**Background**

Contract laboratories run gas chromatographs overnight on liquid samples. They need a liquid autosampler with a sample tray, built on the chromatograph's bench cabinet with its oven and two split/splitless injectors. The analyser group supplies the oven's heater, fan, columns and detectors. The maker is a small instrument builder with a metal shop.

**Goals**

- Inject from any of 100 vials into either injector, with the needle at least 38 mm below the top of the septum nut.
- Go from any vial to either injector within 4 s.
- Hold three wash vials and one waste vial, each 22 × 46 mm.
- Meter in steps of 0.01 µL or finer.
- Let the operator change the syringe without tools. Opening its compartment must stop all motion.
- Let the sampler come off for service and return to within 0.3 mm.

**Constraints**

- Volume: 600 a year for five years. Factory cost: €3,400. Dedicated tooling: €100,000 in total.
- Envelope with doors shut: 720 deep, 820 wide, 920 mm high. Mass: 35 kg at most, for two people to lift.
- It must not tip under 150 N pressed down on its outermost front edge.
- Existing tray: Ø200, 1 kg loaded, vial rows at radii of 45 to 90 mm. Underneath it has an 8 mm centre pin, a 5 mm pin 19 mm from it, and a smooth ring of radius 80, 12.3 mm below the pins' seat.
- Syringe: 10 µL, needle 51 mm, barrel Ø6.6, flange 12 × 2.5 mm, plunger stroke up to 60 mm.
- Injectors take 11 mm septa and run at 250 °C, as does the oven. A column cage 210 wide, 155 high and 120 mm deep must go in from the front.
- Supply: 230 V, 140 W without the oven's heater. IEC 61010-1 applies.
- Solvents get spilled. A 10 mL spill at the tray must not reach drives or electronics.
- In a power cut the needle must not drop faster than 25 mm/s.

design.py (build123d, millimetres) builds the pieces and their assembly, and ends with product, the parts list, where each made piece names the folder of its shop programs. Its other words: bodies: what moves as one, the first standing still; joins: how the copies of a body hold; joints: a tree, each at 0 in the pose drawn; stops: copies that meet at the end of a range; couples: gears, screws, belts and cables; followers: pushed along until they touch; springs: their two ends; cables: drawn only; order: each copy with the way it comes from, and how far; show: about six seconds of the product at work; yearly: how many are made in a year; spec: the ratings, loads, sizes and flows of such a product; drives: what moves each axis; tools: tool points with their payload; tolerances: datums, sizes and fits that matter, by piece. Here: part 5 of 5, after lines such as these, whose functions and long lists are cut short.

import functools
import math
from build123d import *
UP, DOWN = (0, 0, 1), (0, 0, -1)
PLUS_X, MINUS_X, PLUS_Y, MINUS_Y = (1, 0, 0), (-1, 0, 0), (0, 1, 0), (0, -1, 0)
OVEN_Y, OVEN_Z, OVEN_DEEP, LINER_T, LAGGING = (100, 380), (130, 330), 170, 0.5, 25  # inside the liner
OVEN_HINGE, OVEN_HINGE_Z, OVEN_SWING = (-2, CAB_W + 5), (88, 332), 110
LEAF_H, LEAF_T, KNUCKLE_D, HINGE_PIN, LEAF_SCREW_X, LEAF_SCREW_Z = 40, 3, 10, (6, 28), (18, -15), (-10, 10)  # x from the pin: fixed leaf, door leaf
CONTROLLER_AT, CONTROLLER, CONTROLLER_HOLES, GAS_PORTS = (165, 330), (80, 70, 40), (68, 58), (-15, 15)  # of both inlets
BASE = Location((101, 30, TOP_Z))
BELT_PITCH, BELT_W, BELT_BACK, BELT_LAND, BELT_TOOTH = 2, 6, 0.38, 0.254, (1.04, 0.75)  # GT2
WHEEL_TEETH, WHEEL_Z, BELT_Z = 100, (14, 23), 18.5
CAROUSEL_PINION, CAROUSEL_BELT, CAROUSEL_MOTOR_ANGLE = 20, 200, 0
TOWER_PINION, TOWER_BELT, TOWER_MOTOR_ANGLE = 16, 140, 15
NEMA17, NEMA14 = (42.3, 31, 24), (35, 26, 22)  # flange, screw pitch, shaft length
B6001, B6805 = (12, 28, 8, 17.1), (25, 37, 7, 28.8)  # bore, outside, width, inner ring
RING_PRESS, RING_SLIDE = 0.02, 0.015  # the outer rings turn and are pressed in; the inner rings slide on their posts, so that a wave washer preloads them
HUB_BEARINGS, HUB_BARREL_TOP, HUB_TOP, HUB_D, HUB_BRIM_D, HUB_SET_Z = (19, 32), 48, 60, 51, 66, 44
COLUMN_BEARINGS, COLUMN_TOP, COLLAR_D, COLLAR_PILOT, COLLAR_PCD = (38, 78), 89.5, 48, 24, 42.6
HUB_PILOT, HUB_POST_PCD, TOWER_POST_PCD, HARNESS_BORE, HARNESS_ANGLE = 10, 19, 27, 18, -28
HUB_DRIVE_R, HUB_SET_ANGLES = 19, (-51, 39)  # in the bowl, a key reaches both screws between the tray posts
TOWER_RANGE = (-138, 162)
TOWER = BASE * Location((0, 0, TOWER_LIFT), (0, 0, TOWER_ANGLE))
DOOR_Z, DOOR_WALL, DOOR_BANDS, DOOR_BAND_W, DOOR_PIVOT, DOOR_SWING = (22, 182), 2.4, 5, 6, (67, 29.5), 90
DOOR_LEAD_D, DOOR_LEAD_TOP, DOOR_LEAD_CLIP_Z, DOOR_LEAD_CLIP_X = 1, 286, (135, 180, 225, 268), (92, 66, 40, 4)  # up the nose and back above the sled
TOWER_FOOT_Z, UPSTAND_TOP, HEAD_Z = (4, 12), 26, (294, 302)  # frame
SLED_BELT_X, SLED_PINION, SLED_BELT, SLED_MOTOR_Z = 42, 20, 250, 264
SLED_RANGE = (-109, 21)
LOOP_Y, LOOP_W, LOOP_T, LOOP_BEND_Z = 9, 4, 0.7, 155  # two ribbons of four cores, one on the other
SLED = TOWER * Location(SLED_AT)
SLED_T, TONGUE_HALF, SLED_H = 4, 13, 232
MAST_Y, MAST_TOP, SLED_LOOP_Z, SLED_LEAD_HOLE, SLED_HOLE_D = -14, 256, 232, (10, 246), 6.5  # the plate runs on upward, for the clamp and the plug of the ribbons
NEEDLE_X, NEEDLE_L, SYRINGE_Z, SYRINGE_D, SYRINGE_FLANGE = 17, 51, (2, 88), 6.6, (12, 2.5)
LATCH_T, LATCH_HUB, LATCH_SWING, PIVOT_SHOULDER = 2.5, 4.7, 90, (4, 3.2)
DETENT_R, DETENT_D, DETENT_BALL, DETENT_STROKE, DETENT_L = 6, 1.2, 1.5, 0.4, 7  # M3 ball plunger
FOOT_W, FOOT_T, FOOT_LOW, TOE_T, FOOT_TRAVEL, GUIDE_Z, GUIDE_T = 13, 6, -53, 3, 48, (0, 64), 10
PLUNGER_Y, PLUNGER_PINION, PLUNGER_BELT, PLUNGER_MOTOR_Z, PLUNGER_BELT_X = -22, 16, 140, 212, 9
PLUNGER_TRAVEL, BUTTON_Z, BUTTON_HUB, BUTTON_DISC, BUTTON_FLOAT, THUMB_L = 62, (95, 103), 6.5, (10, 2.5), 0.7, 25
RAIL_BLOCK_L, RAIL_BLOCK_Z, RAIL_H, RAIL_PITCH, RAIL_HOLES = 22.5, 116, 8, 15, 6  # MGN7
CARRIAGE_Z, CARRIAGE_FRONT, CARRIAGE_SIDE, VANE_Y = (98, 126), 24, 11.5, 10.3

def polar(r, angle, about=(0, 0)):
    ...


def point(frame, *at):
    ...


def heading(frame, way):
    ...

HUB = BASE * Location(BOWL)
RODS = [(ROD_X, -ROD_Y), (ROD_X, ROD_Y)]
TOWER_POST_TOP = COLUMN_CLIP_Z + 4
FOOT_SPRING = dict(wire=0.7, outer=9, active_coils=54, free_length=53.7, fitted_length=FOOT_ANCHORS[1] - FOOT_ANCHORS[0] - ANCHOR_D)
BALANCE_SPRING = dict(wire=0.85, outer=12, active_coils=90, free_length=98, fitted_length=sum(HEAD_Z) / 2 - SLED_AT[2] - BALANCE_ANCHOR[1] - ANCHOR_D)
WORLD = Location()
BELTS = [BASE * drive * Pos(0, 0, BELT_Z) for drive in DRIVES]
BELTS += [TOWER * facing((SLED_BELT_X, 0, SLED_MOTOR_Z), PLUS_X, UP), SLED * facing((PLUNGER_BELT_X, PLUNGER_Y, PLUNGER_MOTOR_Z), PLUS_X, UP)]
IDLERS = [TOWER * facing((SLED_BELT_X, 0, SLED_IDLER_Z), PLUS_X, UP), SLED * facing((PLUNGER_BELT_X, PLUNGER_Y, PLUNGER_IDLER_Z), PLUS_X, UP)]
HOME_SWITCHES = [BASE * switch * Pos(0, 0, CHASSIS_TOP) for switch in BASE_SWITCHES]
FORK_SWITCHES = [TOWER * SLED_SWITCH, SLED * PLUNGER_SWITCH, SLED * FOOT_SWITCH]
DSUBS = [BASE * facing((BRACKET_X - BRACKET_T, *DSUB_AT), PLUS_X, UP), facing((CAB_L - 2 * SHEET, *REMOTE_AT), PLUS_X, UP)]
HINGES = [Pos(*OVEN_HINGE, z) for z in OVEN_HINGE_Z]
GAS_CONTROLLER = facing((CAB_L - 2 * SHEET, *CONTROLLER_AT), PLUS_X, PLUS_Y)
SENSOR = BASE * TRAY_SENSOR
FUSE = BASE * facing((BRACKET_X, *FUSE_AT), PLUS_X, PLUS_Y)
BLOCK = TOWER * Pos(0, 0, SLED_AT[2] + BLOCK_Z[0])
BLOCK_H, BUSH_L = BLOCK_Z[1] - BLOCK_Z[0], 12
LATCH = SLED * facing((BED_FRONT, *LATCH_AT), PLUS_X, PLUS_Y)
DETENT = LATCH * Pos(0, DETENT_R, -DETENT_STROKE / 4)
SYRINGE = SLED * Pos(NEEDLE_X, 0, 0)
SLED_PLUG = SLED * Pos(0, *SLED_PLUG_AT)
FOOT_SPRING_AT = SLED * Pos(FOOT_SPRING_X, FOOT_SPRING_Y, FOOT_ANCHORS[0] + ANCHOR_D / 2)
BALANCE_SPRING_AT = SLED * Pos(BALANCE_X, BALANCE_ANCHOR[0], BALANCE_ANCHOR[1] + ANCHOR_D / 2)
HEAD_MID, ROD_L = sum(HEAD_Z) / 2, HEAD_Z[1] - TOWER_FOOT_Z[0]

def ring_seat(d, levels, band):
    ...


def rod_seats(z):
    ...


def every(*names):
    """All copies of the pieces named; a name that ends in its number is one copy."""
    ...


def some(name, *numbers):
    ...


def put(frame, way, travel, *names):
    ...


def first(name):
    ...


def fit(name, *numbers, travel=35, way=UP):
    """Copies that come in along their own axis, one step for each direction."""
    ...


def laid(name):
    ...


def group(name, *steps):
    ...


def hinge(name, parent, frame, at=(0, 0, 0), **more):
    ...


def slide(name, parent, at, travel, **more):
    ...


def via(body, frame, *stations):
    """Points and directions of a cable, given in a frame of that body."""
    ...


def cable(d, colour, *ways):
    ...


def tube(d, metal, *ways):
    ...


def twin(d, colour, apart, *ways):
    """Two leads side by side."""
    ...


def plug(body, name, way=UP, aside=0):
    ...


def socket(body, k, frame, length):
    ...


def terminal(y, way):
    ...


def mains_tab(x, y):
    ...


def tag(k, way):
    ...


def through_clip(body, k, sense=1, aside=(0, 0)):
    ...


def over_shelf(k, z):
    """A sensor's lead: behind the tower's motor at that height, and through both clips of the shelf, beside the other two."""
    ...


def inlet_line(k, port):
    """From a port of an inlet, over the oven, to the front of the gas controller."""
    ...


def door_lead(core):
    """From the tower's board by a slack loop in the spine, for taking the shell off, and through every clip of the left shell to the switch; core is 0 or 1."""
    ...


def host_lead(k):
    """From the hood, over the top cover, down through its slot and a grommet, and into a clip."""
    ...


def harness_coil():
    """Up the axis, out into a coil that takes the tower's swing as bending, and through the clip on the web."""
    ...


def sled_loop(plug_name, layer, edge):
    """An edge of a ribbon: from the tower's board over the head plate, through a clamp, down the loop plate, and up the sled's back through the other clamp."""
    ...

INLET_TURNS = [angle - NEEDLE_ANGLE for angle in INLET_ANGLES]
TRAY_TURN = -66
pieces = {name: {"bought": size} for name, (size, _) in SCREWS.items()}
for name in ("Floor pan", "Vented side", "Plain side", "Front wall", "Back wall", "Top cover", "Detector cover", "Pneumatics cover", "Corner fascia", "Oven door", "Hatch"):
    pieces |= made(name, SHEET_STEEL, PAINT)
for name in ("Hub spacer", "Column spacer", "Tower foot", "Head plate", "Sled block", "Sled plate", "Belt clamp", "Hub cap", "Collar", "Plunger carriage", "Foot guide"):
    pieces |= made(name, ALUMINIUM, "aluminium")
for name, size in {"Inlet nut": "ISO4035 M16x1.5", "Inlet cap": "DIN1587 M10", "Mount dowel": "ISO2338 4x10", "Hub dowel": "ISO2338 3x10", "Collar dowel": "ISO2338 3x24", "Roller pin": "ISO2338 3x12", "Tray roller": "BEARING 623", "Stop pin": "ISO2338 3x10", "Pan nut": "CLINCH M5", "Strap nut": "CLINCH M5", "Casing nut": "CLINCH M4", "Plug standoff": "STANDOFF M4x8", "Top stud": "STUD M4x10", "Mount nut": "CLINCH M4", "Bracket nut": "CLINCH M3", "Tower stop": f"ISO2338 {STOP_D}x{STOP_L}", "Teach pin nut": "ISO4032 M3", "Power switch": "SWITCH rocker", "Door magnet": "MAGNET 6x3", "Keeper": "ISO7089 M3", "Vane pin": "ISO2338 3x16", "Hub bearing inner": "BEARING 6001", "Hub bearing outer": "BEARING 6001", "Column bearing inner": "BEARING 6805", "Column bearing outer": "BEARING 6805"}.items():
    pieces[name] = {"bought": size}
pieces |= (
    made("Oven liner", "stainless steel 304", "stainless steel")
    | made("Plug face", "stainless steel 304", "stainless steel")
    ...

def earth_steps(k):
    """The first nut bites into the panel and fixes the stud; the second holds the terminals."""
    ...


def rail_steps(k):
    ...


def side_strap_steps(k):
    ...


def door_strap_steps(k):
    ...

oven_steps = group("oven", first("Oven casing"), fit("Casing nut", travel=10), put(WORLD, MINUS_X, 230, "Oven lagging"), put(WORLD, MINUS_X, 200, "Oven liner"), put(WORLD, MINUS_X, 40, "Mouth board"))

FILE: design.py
cabinet_steps = (
    first("Floor pan") + rail_steps(1) + rail_steps(2) + fit("Foot") + fit("Foot screw")
    + put(WORLD, UP, 60, "Supply") + fit("Supply screw") + earth_steps(2)
    + group("front", first("Front wall"), put(WORLD, MINUS_X, 20, "Oven catch"), fit("Catch screw"), oven_steps, put(WORLD, PLUS_X, 60, "@oven"), fit("Oven screw"), put(WORLD, MINUS_X, 20, "Oven gasket"))
    + put(WORLD, UP, 60, "@front")
    + group("back", first("Back wall"), put(WORLD, PLUS_X, 40, "Mains inlet"), put(WORLD, MINUS_X, 20, "D-sub socket-2"), fit("Jack post", 3, 4), earth_steps(1), put(WORLD, MINUS_X, 30, "Gas controller"), fit("Controller screw"))
    + put(WORLD, UP, 60, "@back") + put(WORLD, PLUS_X, 20, "Bench bracket") + fit("Wall screw")
    + group(
        "beam", first("Beam"), fit("Mount nut", 4, 5, 6, 7, travel=10), put(WORLD, UP, 10, "Grommet"), fit("Cable clip", 1, 2), fit("Lead clip screw"),
        fit("Inlet bush", travel=15), fit("Inlet body", travel=50, way=DOWN), fit("Inlet nut"),
    )
    + put(WORLD, UP, 100, "@beam") + fit("Beam screw") + [{"put": every("Inlet cap"), "path": [[0, 0, -60], [0, 100, 0], [-OVEN_DEEP - 20, 0, 0]]}] + fit("Septum") + fit("Septum nut")
    + group("plain side", first("Plain side"), side_strap_steps(1), side_strap_steps(2)) + put(WORLD, PLUS_Y, 50, "@plain side") + fit("Side screw", 3, 4) + fit("Corner screw", 3, 4, 7, 8)
    + group("top", first("Top cover"), fit("Top stud", travel=12, way=DOWN)) + put(WORLD, UP, 60, "@top") + put(WORLD, UP, 20, "Inlet plate") + fit("Top screw")
    + put(WORLD, UP, 120, "Detector cover", "Pneumatics cover") + fit("Lid screw")
)

# The vented side goes on last: the host leads are clipped and wired through it.
closing_steps = (
    put(WORLD, MINUS_Y, 50, "Vented side") + fit("Side screw", 1, 2) + fit("Corner screw", 1, 2, 5, 6)
    + put(WORLD, MINUS_X, 50, "Corner fascia") + fit("Fascia screw")
    + put(WORLD, PLUS_Y, 20, "Hinge leaf") + fit("Hinge screw")
    + group(
        "oven door", first("Oven door"), door_strap_steps(1), door_strap_steps(2), put(WORLD, PLUS_X, 40, "Plug board"), put(WORLD, PLUS_X, 20, "Plug face"), fit("Plug face screw"),
        put(WORLD, MINUS_X, 30, "Oven pull"), put(WORLD, PLUS_Y, 20, "Door leaf"), fit("Leaf screw"),
    )
    + [{"put": ["@oven door"], "turn": {"at": point(HINGES[0], 0, 0, 0), "axis": list(UP), "angle": -90}, "path": [[0, 0, HINGE_PIN[1] + 3], [-60, 0, 0]]}]
)


def barrel_steps(name, barrel, k):
    """Flag, bearings and spacer go into a barrel; it goes over its post, and a circlip holds it."""
    rings = [put(WORLD, UP, 70, f"{name} bearing inner-{n}", f"{name} bearing outer-{n}") for n in (1, 2)]
    return (
        group(barrel, first(barrel), put(WORLD, DOWN, 20, f"Home flag-{k}"), fit("Flag screw", 2 * k - 1, 2 * k), rings[0], put(WORLD, UP, 70, f"{name} spacer"), rings[1])
        + put(WORLD, UP, 100, "@" + barrel) + put(WORLD, UP, 20, f"{name} wave washer") + put(WORLD, UP, 20, f"{name} circlip")
    )


def motor_steps(k, pulley):
    """A motor on its plate and pillars goes into its belt, which is drawn tight as the pillars are screwed down."""
    legs = range(3 * k - 2, 3 * k + 1)
    return (
        group(
            f"drive {k}", first(f"Motor plate-{k}"), put(WORLD, UP, 30, f"Base motor-{k}", f"Base rotor-{k}"), fit("Base motor screw", *range(4 * k - 3, 4 * k + 1)), put(WORLD, DOWN, 30, pulley), fit("Pulley screw", k),
            fit("Motor pillar", *legs, way=DOWN), fit("Motor plate screw", *legs),
        )
        + put(WORLD, UP, 60, f"@drive {k}") + fit("Tension screw", *legs)
    )


base_steps = (
    group(
        "base", first("Chassis"), fit("Mount nut", 1, 2, 3, travel=10), fit("Mount dowel"), put(WORLD, UP, 20, "Tower stop"), put(WORLD, UP, 20, "Stop sleeve"), put(WORLD, UP, 20, "Hub post", "Tower post"), fit("Post screw"),
        put(WORLD, UP, 20, "Bowl pillar", "Deck pillar", "Shelf pillar", *some("Board pillar", 1, 2, 3, 4)), fit("Pillar screw"),
        fit("Cable clip", 3), fit("Base clip screw"), fit("Flange nut", 5), barrel_steps("Hub", "Hub barrel", 1), barrel_steps("Column", "Column", 2), put(WORLD, UP, 20, "Harness grip"),
        put(WORLD, UP, 20, "Hub dowel"),
        fit("Drive board", 1), fit("Base board screw"), fit("Home switch"), fit("Home switch screw"),
        laid("Carousel belt"), laid("Tower belt"), motor_steps(1, "Pulley 20-1"), motor_steps(2, "Pulley 16-1"),
        group("shelf", first("Lead shelf"), put(WORLD, UP, 10, "Shelf grommet"), put(SENSOR, MINUS_X, 20, "Tray sensor"), fit("Sensor screw"), fit("Cable clip", 5, 6), fit("Sensor clip screw", 1, 2)),
        put(WORLD, UP, 80, "@shelf"), fit("Shelf screw"), fit("Cable clip", 7, 8), fit("Sensor clip screw", 3, 4),
        group(
            "connectors", first("Connector bracket"), fit("Bracket nut", travel=10), put(WORLD, MINUS_X, 20, "D-sub socket-1"), fit("Jack post", 1, 2),
            put(WORLD, PLUS_X, 30, "Fuse holder"), put(WORLD, MINUS_X, 20, "Fuse holder nut"), put(WORLD, PLUS_X, 30, "Power switch"),
        ),
        put(WORLD, UP, 60, "@connectors"), fit("Bracket screw"), put(WORLD, DOWN, 20, "Mounting plate"), fit("Plate screw"),
        group("cover", first("Base cover"), fit("Tray post"), fit("Tray post screw"), put(WORLD, UP, 20, "Tray roller"), fit("Roller pin", travel=14)),
        put(WORLD, UP, 100, "@cover"), fit("Bowl screw"), fit("End screw"), put(WORLD, UP, 30, "Hub cap"), [{"put": some("Hub screw", k), "path": [[*polar(25, angle), 0], [0, 0, 60]]} for k, angle in enumerate(HUB_SET_ANGLES, 1)], put(WORLD, PLUS_Y, 20, "Hatch"), fit("Hatch screw"),
    )
    + put(WORLD, UP, 60, "@base") + fit("Mount screw", travel=80) + fit("Tab screw")
    + group("deck", first("Deck"), put(WORLD, UP, 20, "Deck pin"), fit("Deck pin screw")) + put(WORLD, UP, 30, "@deck") + fit("Deck screw")
    + group("collar", first("Collar"), put(WORLD, DOWN, 30, "Harness bush"), put(WORLD, UP, 30, "Collar dowel")) + put(WORLD, UP, 30, "@collar")
)

sled_steps = group(
    "sled", first("Sled plate"), put(SLED, PLUS_X, 10, "Sled grommet"),
    put(SLED, MINUS_X, 40, "Plunger motor", "Plunger rotor"), fit("Plunger motor screw"), put(SLED, PLUS_X, 30, "Pulley 16-2"), fit("Pulley screw", 4),
    put(SLED, PLUS_X, 20, "Plunger idler", "Plunger idler race"), fit("Plunger idler screw"), laid("Plunger belt"),
    put(SLED, PLUS_X, 20, "Rail", "Rail block"), fit("Rail screw", 3, 4, 5, 6), [{**fit("Rail screw", 1, 2)[0], "aside": {"Rail block-1": [0, 0, PLUNGER_TRAVEL]}}], fit("Stop pin"),
    put(SLED, PLUS_X, 30, "Plunger carriage"), fit("Carriage screw"),
    [{"put": ["Belt clamp-2"], "path": [heading(SLED, (0, -2, 0)), heading(SLED, (30, 0, 0))]}], fit("Clamp screw", 3, 4),
    group("foot", first("Foot bar"), put(SLED, DOWN, 20, "Needle foot"), fit("Toe screw"), fit("Spring anchor", 1)), put(SLED, MINUS_X, 40, "@foot"),
    group("bed", first("Syringe bed"), put(SLED, MINUS_X, 20, "Detent", "Detent ball")), put(SLED, PLUS_X, 30, "@bed"), fit("Bed screw", 5), put(SLED, MINUS_X, 20, "Foot guide"), fit("Bed screw", 1, 2, 3, 4),
    fit("Guide anchor"), fit("Sled anchor"), put(SLED, MINUS_X, 20, "Foot spring"),
    fit("Fork switch", 2, 3), fit("Fork switch screw", 3, 4, 5, 6), put(SLED, MINUS_X, 20, "Sled plug"), fit("Plug screw"), put(SLED, MINUS_X, 40, "Loop clamp-2"), fit("Sled loop screw"),
)

tower_steps = (
    put(TOWER, UP, 20, "Tower foot") + fit("Collar screw", travel=40)
    + group(
        "frame", first("Frame"), put(TOWER, MINUS_X, 60, "Sled motor", "Sled rotor"), fit("Sled motor screw"), put(TOWER, PLUS_X, 30, "Pulley 20-2"), fit("Pulley screw", 3),
        fit("Board pillar", 5, 6, 7, 8), fit("Web screw"), fit("Drive board", 2), fit("Tower board screw"),
        fit("Buffer"), fit("Buffer screw"), fit("Fork switch", 1), fit("Fork switch screw", 1, 2), fit("Cable clip", 4), fit("Tower clip screw"),
    )
    + put(TOWER, UP, 40, "@frame") + fit("Lock washer", 1, 2, 3, 4) + fit("Frame screw", 1, 2, 3, 4)
    + put(TOWER, PLUS_X, 30, "Sled idler", "Sled idler race") + fit("Sled idler screw") + laid("Sled belt") + fit("Flange nut", 6)
    + group("block", first("Sled block"), fit("Bush", 1, 3, travel=50), fit("Bush", 2, way=DOWN), put(TOWER, UP, 20, "Vane pin"))
    + put(TOWER, PLUS_X, 80, "@block") + fit("Guide rod", travel=300) + fit("Rod screw", 1, 2)
    + [{"put": ["Belt clamp-1"], "path": [heading(TOWER, (0, -2, 0)), [0, 0, -45], heading(TOWER, (60, 0, 0))]}] + fit("Clamp screw", 1, 2)
    + put(TOWER, UP, 20, "Head plate") + fit("Lock washer", 5, 6) + fit("Frame screw", 5, 6) + fit("Rod screw", 3, 4) + fit("Spring anchor", 2)
    + put(TOWER, PLUS_X, 20, "Loop plate") + fit("Loop plate screw") + put(TOWER, PLUS_X, 20, "Loop clamp-1") + fit("Loop screw")
    + sled_steps + put(TOWER, PLUS_X, 60, "@sled") + fit("Block screw") + put(TOWER, PLUS_Y, 20, "Balance spring")
    + [{"put": every("Syringe barrel", "Syringe needle", "Syringe plunger"), "from": heading(SLED, PLUS_X), "travel": 30}] + put(SLED, UP, 30, "Thumb screw")
    + put(SLED, PLUS_X, 20, "Latch") + put(SLED, PLUS_X, 20, "Latch washer") + put(SLED, PLUS_X, 20, "Latch screw")
    + group("door", first("Door"), put(TOWER, MINUS_X, 10, "Door magnet")) + put(TOWER, PLUS_X, 70, "@door") + put(TOWER, UP, 300, "Hinge rod") + fit("Hinge rod screw")
    + put(TOWER, PLUS_Y, 60, "Right shell") + fit("Inner shell screw", travel=12)
    + group("left shell", first("Left shell"), put(TOWER, PLUS_X, 3, "Keeper"), put(TOWER, PLUS_Y, 20, "Door switch"), put(TOWER, DOWN, 20, "Teach pin"), put(TOWER, UP, 10, "Teach pin nut"))
    + put(TOWER, MINUS_Y, 60, "@left shell") + fit("Shell screw")
    + put(WORLD, PLUS_X, 30, "Host plug") + fit("Jack screw", travel=40)
)

product = {
    "name": "Gas chromatograph autosampler",
    "yearly": 600,
    "pieces": pieces,
    "bodies": {
        "base": ["Floor pan-1"],
        "oven door": every("Oven door", "Oven pull", "Door leaf", "Leaf screw", "Door strap", *some("Strap nut", 5, 6, 7, 8), "Plug standoff", "Plug board", "Plug face", "Plug face screw"),
        "carousel": every("Hub barrel", "Hub bearing outer", "Hub spacer", "Hub cap", "Hub dowel", "Hub screw", "Home flag-1", "Flag screw-1", "Flag screw-2"),
        "carousel rotor": every("Base rotor-1", "Pulley 20-1", "Pulley screw-1"),
        "tower rotor": every("Base rotor-2", "Pulley 16-1", "Pulley screw-2"),
        "tower": every(
            "Column", "Column bearing outer", "Column spacer", "Home flag-2", "Flag screw-3", "Flag screw-4", "Collar", "Collar dowel", "Collar screw", "Harness bush", "Tower foot", "Frame", "Frame screw",
            "Lock washer", "Head plate", "Cable clip-4", "Tower clip screw", "Loop plate", "Loop plate screw", "Loop clamp-1", "Loop screw", "Flange nut-6",
            "Guide rod", "Rod screw", "Hinge rod", "Hinge rod screw", "Sled motor", "Sled motor screw", "Sled idler race", "Sled idler screw", "Sled belt", "Drive board-2", *some("Board pillar", 5, 6, 7, 8),
            "Web screw", "Tower board screw", "Buffer", "Buffer screw", "Fork switch-1", "Fork switch screw-1", "Fork switch screw-2", "Spring anchor-2",
            "Balance spring", "Left shell", "Right shell", "Shell screw", "Inner shell screw", "Keeper", "Door switch", "Teach pin", "Teach pin nut",
        ),
        "door": every("Door", "Door magnet"),
        "sled rotor": every("Sled rotor", "Pulley 20-2", "Pulley screw-3"),
        "sled idler": every("Sled idler"),
        "sled": every(
            "Sled block", "Bush", "Vane pin", "Belt clamp-1", "Clamp screw-1", "Clamp screw-2", "Sled plate", "Block screw", "Syringe bed", "Bed screw", "Latch screw", "Latch washer", "Foot guide",
            "Detent", "Guide anchor", "Sled anchor", "Foot spring", "Rail", "Rail screw", "Stop pin", "Plunger motor", "Plunger motor screw", "Plunger idler race", "Plunger idler screw", "Plunger belt",
            "Fork switch-2", "Fork switch-3", *some("Fork switch screw", 3, 4, 5, 6), "Sled plug", "Plug screw", "Sled grommet", "Loop clamp-2", "Sled loop screw", "Syringe barrel", "Syringe needle",
        ),
        "latch": every("Latch"),
        "detent": every("Detent ball"),
        "foot": every("Foot bar", "Needle foot", "Toe screw", "Spring anchor-1"),
        "plunger rotor": every("Plunger rotor", "Pulley 16-2", "Pulley screw-4"),
        "plunger idler": every("Plunger idler"),
        "plunger": every("Rail block", "Plunger carriage", "Carriage screw", "Belt clamp-2", "Clamp screw-3", "Clamp screw-4", "Thumb screw", "Syringe plunger"),
    },
    "joins": [
        *[[nut, f"Floor rail-{k}", "press"] for k in (1, 2) for nut in some("Pan nut", 2 * k - 1, 2 * k, k + 4, k + 6)],
        *[[nut, "Oven casing-1", "press"] for nut in every("Casing nut")],
        *[[stud, "Top cover-1", "press"] for stud in every("Top stud")],
        *[[nut, f"Side strap-{k}", "press"] for k in (1, 2) for nut in some("Strap nut", 2 * k - 1, 2 * k)],
        *[[nut, f"Door strap-{k}", "press"] for k in (1, 2) for nut in some("Strap nut", 2 * k + 3, 2 * k + 4) + some("Plug standoff", 2 * k - 1, 2 * k)],
        *[[strap, "Plain side-1", "weld"] for strap in every("Side strap")],  # spot welds, 50 apart
        *[[strap, "Oven door-1", "weld"] for strap in every("Door strap")],  # spot welds, 50 apart
        ["Oven gasket-1", "Mouth board-1", "glue"],  # with stove cement
        *[[nut, "Chassis-1", "press"] for nut in some("Mount nut", 1, 2, 3) + every("Mount dowel")],
        *[[nut, "Beam-1", "press"] for nut in some("Mount nut", 4, 5, 6, 7)],
        *[[nut, "Connector bracket-1", "press"] for nut in every("Bracket nut")],
        *[[pin, post, "press"] for pin, post in zip(every("Roller pin"), every("Tray post"))],
        *[[ring, "Hub barrel-1", "press"] for ring in every("Hub bearing outer")],
        *[[ring, "Column-1", "press"] for ring in every("Column bearing outer")],
        *[[bush, "Sled block-1", "press"] for bush in every("Bush")],
        *[[pin, "Sled plate-1", "press"] for pin in every("Stop pin")],
        ["Hub circlip-1", "Hub post-1", "snap"],
        ["Column circlip-1", "Tower post-1", "snap"],
        ["Vane pin-1", "Sled block-1", "press"],
        ["Tower stop-1", "Chassis-1", "press"],
        ["Stop sleeve-1", "Tower stop-1", "press"],
        ["Harness bush-1", "Collar-1", "press"],
        ["Harness grip-1", "Tower post-1", "press"],
        ["Hub dowel-1", "Hub barrel-1", "press"],
        ["Collar dowel-1", "Collar-1", "press"],
        ["Grommet-1", "Beam-1", "snap"],
        ["Shelf grommet-1", "Lead shelf-1", "snap"],
        ["Sled grommet-1", "Sled plate-1", "snap"],
        ["Oven pull-1", "Oven door-1", "snap"],
        ["Mains inlet-1", "Back wall-1", "snap"],
        ["Power switch-1", "Connector bracket-1", "snap"],
        ["Door magnet-1", "Door-1", "glue"],
        ["Keeper-1", "Left shell-1", "glue"],
        ["Door switch-1", "Left shell-1", "glue"],
    ],
    "joints": [
        hinge("carousel", "base", HUB, (0, 0, HUB_BEARINGS[1])),
        hinge("carousel rotor", "base", BELTS[0]),
        hinge("tower", "base", BASE, (0, 0, COLUMN_BEARINGS[1]), range=list(TOWER_RANGE), after={"sled": SLED_RANGE[1]}),  # the flag's screws meet the stop sleeve 3 degrees beyond each end
        hinge("tower rotor", "base", BELTS[1]),
        slide("sled", "tower", point(BLOCK, *RODS[1], BLOCK_H / 2), SLED_RANGE, after={"tower": round(INLET_TURNS[0], 3)}),
        hinge("sled rotor", "tower", BELTS[2]),
        hinge("sled idler", "tower", IDLERS[0]),
        slide("plunger", "sled", point(SLED, SLED_T + RAIL_H / 2, 0, RAIL_BLOCK_Z), (0, PLUNGER_TRAVEL)),
        hinge("plunger rotor", "sled", BELTS[3]),
        hinge("plunger idler", "sled", IDLERS[1]),
        slide("foot", "sled", point(SLED, -FOOT_T / 2, 0, GUIDE_Z[1] / 2), (0, FOOT_TRAVEL)),
        hinge("latch", "sled", LATCH, range=[-LATCH_SWING, 0], holds_by=["Latch washer-1", "Latch-1"]),
        slide("detent", "sled", point(DETENT, 0, 0, 0), (0, DETENT_STROKE), axis=heading(DETENT, DOWN)),
        hinge("door", "tower", TOWER, (*DOOR_PIVOT, DOOR_Z[0]), range=[0, DOOR_SWING], holds_by="hand"),  # its magnet keeps it shut
        hinge("oven door", "base", HINGES[0], range=[-OVEN_SWING, 0], holds_by="hand", lifts_off=True),  # the magnetic catch keeps it shut
    ],
    "stops": [
        {"joint": "sled", "at": SLED_RANGE[0], "between": ["Sled block-1", "Buffer-1"]},
        {"joint": "sled", "at": SLED_RANGE[1], "between": ["Sled block-1", "Buffer-2"]},
        {"joint": "plunger", "at": 0, "between": ["Syringe plunger-1", "Syringe barrel-1"]},  # without a syringe, the block runs on to the lower stop pin
        {"joint": "plunger", "at": PLUNGER_TRAVEL, "between": ["Rail block-1", "Stop pin-2"]},
        {"joint": "foot", "at": 0, "between": ["Foot bar-1", "Foot guide-1"]},
        {"joint": "foot", "at": FOOT_TRAVEL, "between": ["Needle foot-1", "Sled plate-1"]},
        {"joint": "latch", "at": 0, "between": ["Latch-1", "Syringe bed-1"]},
        {"joint": "latch", "at": -LATCH_SWING, "between": ["Latch-1", "Syringe bed-1"]},
        {"joint": "door", "at": 0, "between": ["Door-1", "Left shell-1"]},
        {"joint": "door", "at": DOOR_SWING, "between": ["Door-1", "Right shell-1"]},
        {"joint": "oven door", "at": 0, "between": ["Oven door-1", "Oven catch-1"]},
        {"joint": "oven door", "at": -OVEN_SWING, "between": ["Door leaf-1", "Hinge leaf-1"]},
    ],
    "couples": [
        {"follows": "carousel rotor", "drive": "carousel", "ratio": WHEEL_TEETH / CAROUSEL_PINION, "between": ["Pulley 20-1", "Hub barrel-1"], "belt": "Carousel belt-1"},
        {"follows": "tower rotor", "drive": "tower", "ratio": WHEEL_TEETH / TOWER_PINION, "between": ["Pulley 16-1", "Column-1"], "belt": "Tower belt-1"},
        {"follows": "sled rotor", "drive": "sled", "ratio": 360 / (SLED_PINION * BELT_PITCH), "between": ["Pulley 20-2", "Belt clamp-1"], "belt": "Sled belt-1"},
        {"follows": "sled idler", "drive": "sled rotor", "between": ["Sled idler-1", "Pulley 20-2"], "belt": "Sled belt-1"},
        {"follows": "plunger rotor", "drive": "plunger", "ratio": 360 / (PLUNGER_PINION * BELT_PITCH), "between": ["Pulley 16-2", "Belt clamp-2"], "belt": "Plunger belt-1"},
        {"follows": "plunger idler", "drive": "plunger rotor", "between": ["Plunger idler-1", "Pulley 16-2"], "belt": "Plunger belt-1"},
    ],
    "followers": [
        {"joint": "foot", "between": ["Needle foot-1", "Septum nut-1"], "toward": -1},  # it rests on the other inlet and on the vials' caps in the same way
        {"joint": "detent", "between": ["Detent ball-1", "Latch-1"], "toward": -1},
    ],
    "springs": [
        {"copy": "Foot spring-1", "from": ["sled", point(FOOT_SPRING_AT, 0, 0, 0)], "to": ["foot", point(FOOT_SPRING_AT, 0, 0, FOOT_SPRING["fitted_length"])]},
        {"copy": "Balance spring-1", "from": ["sled", point(BALANCE_SPRING_AT, 0, 0, 0)], "to": ["tower", point(BALANCE_SPRING_AT, 0, 0, BALANCE_SPRING["fitted_length"])]},
    ],
    "drives": [
        {"joint": "carousel", "by": ["Base motor-1", "Base rotor-1"], "rated": 0.6, "peak": 1.2, "speed": 90},
        {"joint": "tower", "by": ["Base motor-2", "Base rotor-2"], "rated": 0.8, "peak": 1.5, "speed": 120},
        {"joint": "sled", "by": ["Sled motor-1", "Sled rotor-1"], "rated": 33, "peak": 60, "speed": 300},
        {"joint": "plunger", "by": ["Plunger motor-1", "Plunger rotor-1"], "rated": 12, "peak": 22, "speed": 300},
    ],
    "tools": [
        {"on": "Syringe needle-1", "at": point(SYRINGE, 0, 0, SYRINGE_Z[0] - NEEDLE_L), "payload_kg": 0.02},
        {"on": "Hub cap-1", "at": point(HUB, 0, 0, HUB_TOP), "payload_kg": 1},
    ],
    # Rails: 230 V, 0.7 A from the fused inlet to the supply; earth goes from the inlet to a stud in the back wall, and on to a stud in the floor pan and the supply.
    # The other panels are bonded by their screws, whose seats are masked from the powder coat.
    # 24 V, 6.5 A from the supply: 2.5 A through the host plug, the 3.15 A fuse and the power switch to both boards, on one bus with RS-485 and the guard line;
    # 2.7 A to the gas controller, which feeds each inlet's heater (30 W), reads its Pt100, and sets its carrier gas and split flow.
    # 5 V, 0.5 A from a converter on each board, for its controller, sensors and relay.
    # Base board: carousel and tower motors (1.3 A, one TMC2226 each), both home switches and the tray sensor.
    # Tower board: sled motor (1.7 A) and, by the flat cable, plunger motor (1 A), plunger and foot switches; sled switch; door switch.
    # The door switch pulls the guard line low. When it opens, or a core breaks, gates on each board shut off the step pulses: all four motors stop, and hold under current.
    # The gates take the line itself; the program only reads it, behind a resistor, and the drivers have no serial port through which it could move them.
    # Without power, or while a board's drivers are off, its relay shorts both coils of motor 1, so that the sled can only creep, at 15 mm/s at most.
    # The bus is biased on each board, and terminated at the host and, by its jumper, on the tower board.
    # The sled goes down at 100 mm/s until the foot switch opens, and stops if that happens above the vial's cap or the septum nut.
    # There are no friction brakes, encoders, fans or stop button: the power switch cuts the drives.
    "cables": [
        cable(2.4, "brown", mains_tab(7, 3), terminal(28, MINUS_X)),
        cable(2.4, "blue", mains_tab(-7, 3), terminal(18, MINUS_X)),
        cable(2.4, "green", mains_tab(0, 7), via("base", WORLD, ((452, 343, 99), PLUS_Y), ((475, 356, 91), PLUS_X)), tag(0, MINUS_X)),
        cable(2.4, "green", tag(1, PLUS_X), via("base", WORLD, ((484, 400, 52), (-1, 0.2, -0.8)), ((455, 405, 36), (-1, 0.2, -0.6))), tag(3, MINUS_X)),
        cable(2.4, "green", terminal(8, PLUS_X), via("base", WORLD, ((420, 332, 22), PLUS_Y), ((398, 382, 20), (-0.3, 1, 0))), tag(2, MINUS_X)),
        cable(5, "black", host_lead(0), via("base", WORLD, ((450, 110, 230), (0, 0.4, -1)), ((440, 245, 45), (0, 1, -0.7))), terminal(-22, MINUS_X)),
        cable(5, "black", host_lead(1), via("base", WORLD, ((462, 68, 290), (-0.1, -0.2, -1))), via("base", DSUBS[1], ((0, 0, -9), UP))),
        cable(4, "black", via("base", GAS_CONTROLLER, ((20, -CONTROLLER[1] / 2, -20), MINUS_Y)), via("base", WORLD, ((462, 235, 110), (-0.1, 0.4, -1)), ((440, 284, 42), (-0.6, 0.6, -0.7))), terminal(-8, MINUS_X)),
        cable(2.6, "black", via("base", GAS_CONTROLLER, ((-20, -CONTROLLER[1] / 2, -20), MINUS_Y)), via("base", WORLD, ((470, 95, 262), MINUS_Y)), via("base", DSUBS[1], ((8, 0, -9), UP))),
        *[line for k in (0, 1) for line in (tube(1.6, "stainless steel", inlet_line(k, 0)), tube(3.2, "copper", inlet_line(k, 1)), cable(4, "white", inlet_line(k, 2)))],
        cable(1.6, "red", via("base", DSUBS[0], ((-7, 2, -9), DOWN)), via("base", BASE, ((207, 25, 19.5), (0, -1, -0.3))), via("base", FUSE, ((2.75, 0, -14), (-1, -0.3, 0.6)))),
        cable(1.6, "red", via("base", FUSE, ((-2.5, 0.5, -15), (0, 0.6, -1))), via("base", BASE, ((201.5, 15.5, 26), UP), ((207, 16, 31.5), PLUS_X))),
        cable(1.6, "red", via("base", BASE, ((207, 16, 38.5), MINUS_X)), plug("base", "bus in", DOWN, -5)),
        cable(2.6, "black", via("base", DSUBS[0], ((8, 0, -9), DOWN)), plug("base", "bus in", DOWN, 1.25)),
        *twin(2, "grey", (1.5, 1.5, 1.5), plug("base", "motor 2"), via("base", BASE, ((116, -2, 47), (-1, -0.7, 0.2)), ((92, -22.7, 51), (-1, -0.3, 0.1)), ((62, -46, 55), (-1, -1, 0))), socket("base", 0, NEMA17, 34)),
        *twin(2, "grey", (1.5, 1.5, 1.5), plug("base", "motor 1"), via("base", BASE, ((118, 33, 53), (-1, -0.4, 0.2))), socket("base", 1, NEMA17, 34)),

        cable(1.8, "grey", plug("base", "sensor 1"), via("base", BASE, ((150, 25, 42), (-0.4, 1, 0))), over_shelf(0, 42), via("base", BASE, ((-24, 41, 34.6), (-1, -0.8, 0))), via("base", HOME_SWITCHES[1], ((12, 0, 22), DOWN), ((12, 0, 14.2), DOWN))),
        cable(1.8, "grey", plug("base", "sensor 2"), over_shelf(1, 50), via("base", BASE, ((-36, 38, 42), (-1, -1, 0.3))), via("base", SENSOR, ((-2.5, 5.5, 45), MINUS_Y))),
        cable(
            1.8, "grey", plug("base", "sensor 3"), via("base", BASE, ((160, 25, 44), (-0.6, 1, 0))), over_shelf(2, 46), via("base", BASE, ((-44, 47, 35), MINUS_X), ((-61, 45, 22), (-0.6, -0.2, -1))),
            through_clip("base", 6, -1), through_clip("base", 7), via("base", HOME_SWITCHES[0], ((12, -3, 9), PLUS_Y)),
        ),
        cable(
            5, "black", plug("base", "bus out"),
            via("base", BASE, ((117, 6, 41), (-0.35, -1, 0)), ((105, -19, 25), (-0.6, -0.7, -0.6))), through_clip("base", 2, -1),
            via("base", BASE * Rot(0, 0, HARNESS_ANGLE), ((60, 0, 8.8), (-1, 0, -0.15)), ((36, 0, 4.8), MINUS_X), ((15, 0, 4.8), MINUS_X), ((0, 0, 20), UP), ((0, 0, TOWER_POST_TOP), UP)),
            harness_coil(), plug("tower", "bus in", DOWN),
        ),
        *twin(2, "grey", heading(TOWER, (0, 2.4, 0)), plug("tower", "motor 1"), via("tower", TOWER, ((-8.5, -12, 200), (0, 0.3, 1))), socket("tower", 2, NEMA17, 40)),
        cable(1.4, "grey", plug("tower", "sensor 1"), via("tower", TOWER, ((-5, 24, 190), UP), ((-4, 28, 232), UP), ((2, 31.3, 240), PLUS_X), ((28.5, 31.3, 240), PLUS_X), ((33, 26.8, 240), MINUS_Y), ((33, 16.7, 240), MINUS_Y))),
        *[cable(DOOR_LEAD_D, "grey", door_lead(core)) for core in (0, 1)],
        *[cable(LOOP_T, "orange", sled_loop(*core)) for core in (("motor 2", 0, -1), ("motor 2", 0, 1), ("sensor 2", 1, -1), ("sensor 3", 1, 1))],
        *twin(1.6, "grey", heading(SLED, (1.7, -1.2, 0)), via("sled", SLED_PLUG, ((-3.5, -3.4, -6), MINUS_Y), ((-16, -18, -7), (-1, -0.6, -0.3))), socket("sled", 3, NEMA14, 28)),
        cable(1.4, "grey", via("sled", SLED_PLUG, ((-5.2, 4, -5), PLUS_Y)), via("sled", SLED, ((0, *SLED_LEAD_HOLE), PLUS_X), ((SLED_T, *SLED_LEAD_HOLE), PLUS_X), ((10, VANE_Y, SLED_LEAD_HOLE[1] - 6), DOWN)), via("sled", FORK_SWITCHES[1], ((0, 16, 3), MINUS_Y))),
        cable(
            1.4, "grey", via("sled", SLED_PLUG, ((-3, -4, -11), MINUS_Y)),
            via("sled", SLED, ((-23, -14, 234), MINUS_X), ((-30, -14, 227), DOWN), ((-30, -18, 196), DOWN), ((-15, -24, 172), DOWN), ((-13, PLUNGER_Y, 58), DOWN)), via("sled", FORK_SWITCHES[2], ((0, 9, 6), DOWN)),
        ),
    ],
    "order": cabinet_steps + base_steps + tower_steps + closing_steps,  # each cable is threaded through its grommet and clip before that is closed
    "tolerances": {  # about the sizes as drawn, which gives N7 in the barrels and g7 on the posts
        "Hub barrel": ring_seat(B6001[1] - RING_PRESS, HUB_BEARINGS, "JS7"),
        "Column": ring_seat(B6805[1] - RING_PRESS, COLUMN_BEARINGS, "JS7"),
        "Hub post": ring_seat(B6001[0] - RING_SLIDE, HUB_BEARINGS, "js7"),
        "Tower post": ring_seat(B6805[0] - RING_SLIDE, COLUMN_BEARINGS, "js7"),
        "Tower foot": rod_seats(sum(TOWER_FOOT_Z) / 2),
        "Head plate": rod_seats(HEAD_MID),
        "Sled block": rod_seats(BLOCK_H / 2),
    },
    "show": [
        {"move": {"sled": SLED_RANGE[1], "carousel": 120}, "seconds": 0.8},
        {"move": {"tower": TRAY_TURN, "carousel": 200}, "seconds": 0.8},
        {"move": {"sled": -10}, "seconds": 0.4},
        {"move": {"plunger": 55}, "seconds": 0.7},
        {"move": {"sled": SLED_RANGE[1]}, "seconds": 0.4},
        {"move": {"tower": round(INLET_TURNS[0], 3)}, "seconds": 1.5},
        {"move": {"sled": SLED_RANGE[0] + 2}, "seconds": 1},
        {"move": {"plunger": 0}, "seconds": 0.3},
        {"move": {"sled": SLED_RANGE[1]}, "seconds": 0.5},
        {"move": {"tower": 0, "carousel": 240}, "seconds": 1},
        {"move": {"sled": 0}, "seconds": 0.3},
    ],
    "spec": {
        "grams": 28000,  # estimate: 5 kg of sampler without its tray, and 23 kg of cabinet without oven heater, columns and detectors
        "volts": 230,
        "watts": 140,
        "hot": {"Inlet body-1": 250, "Inlet body-2": 250},
    },
}
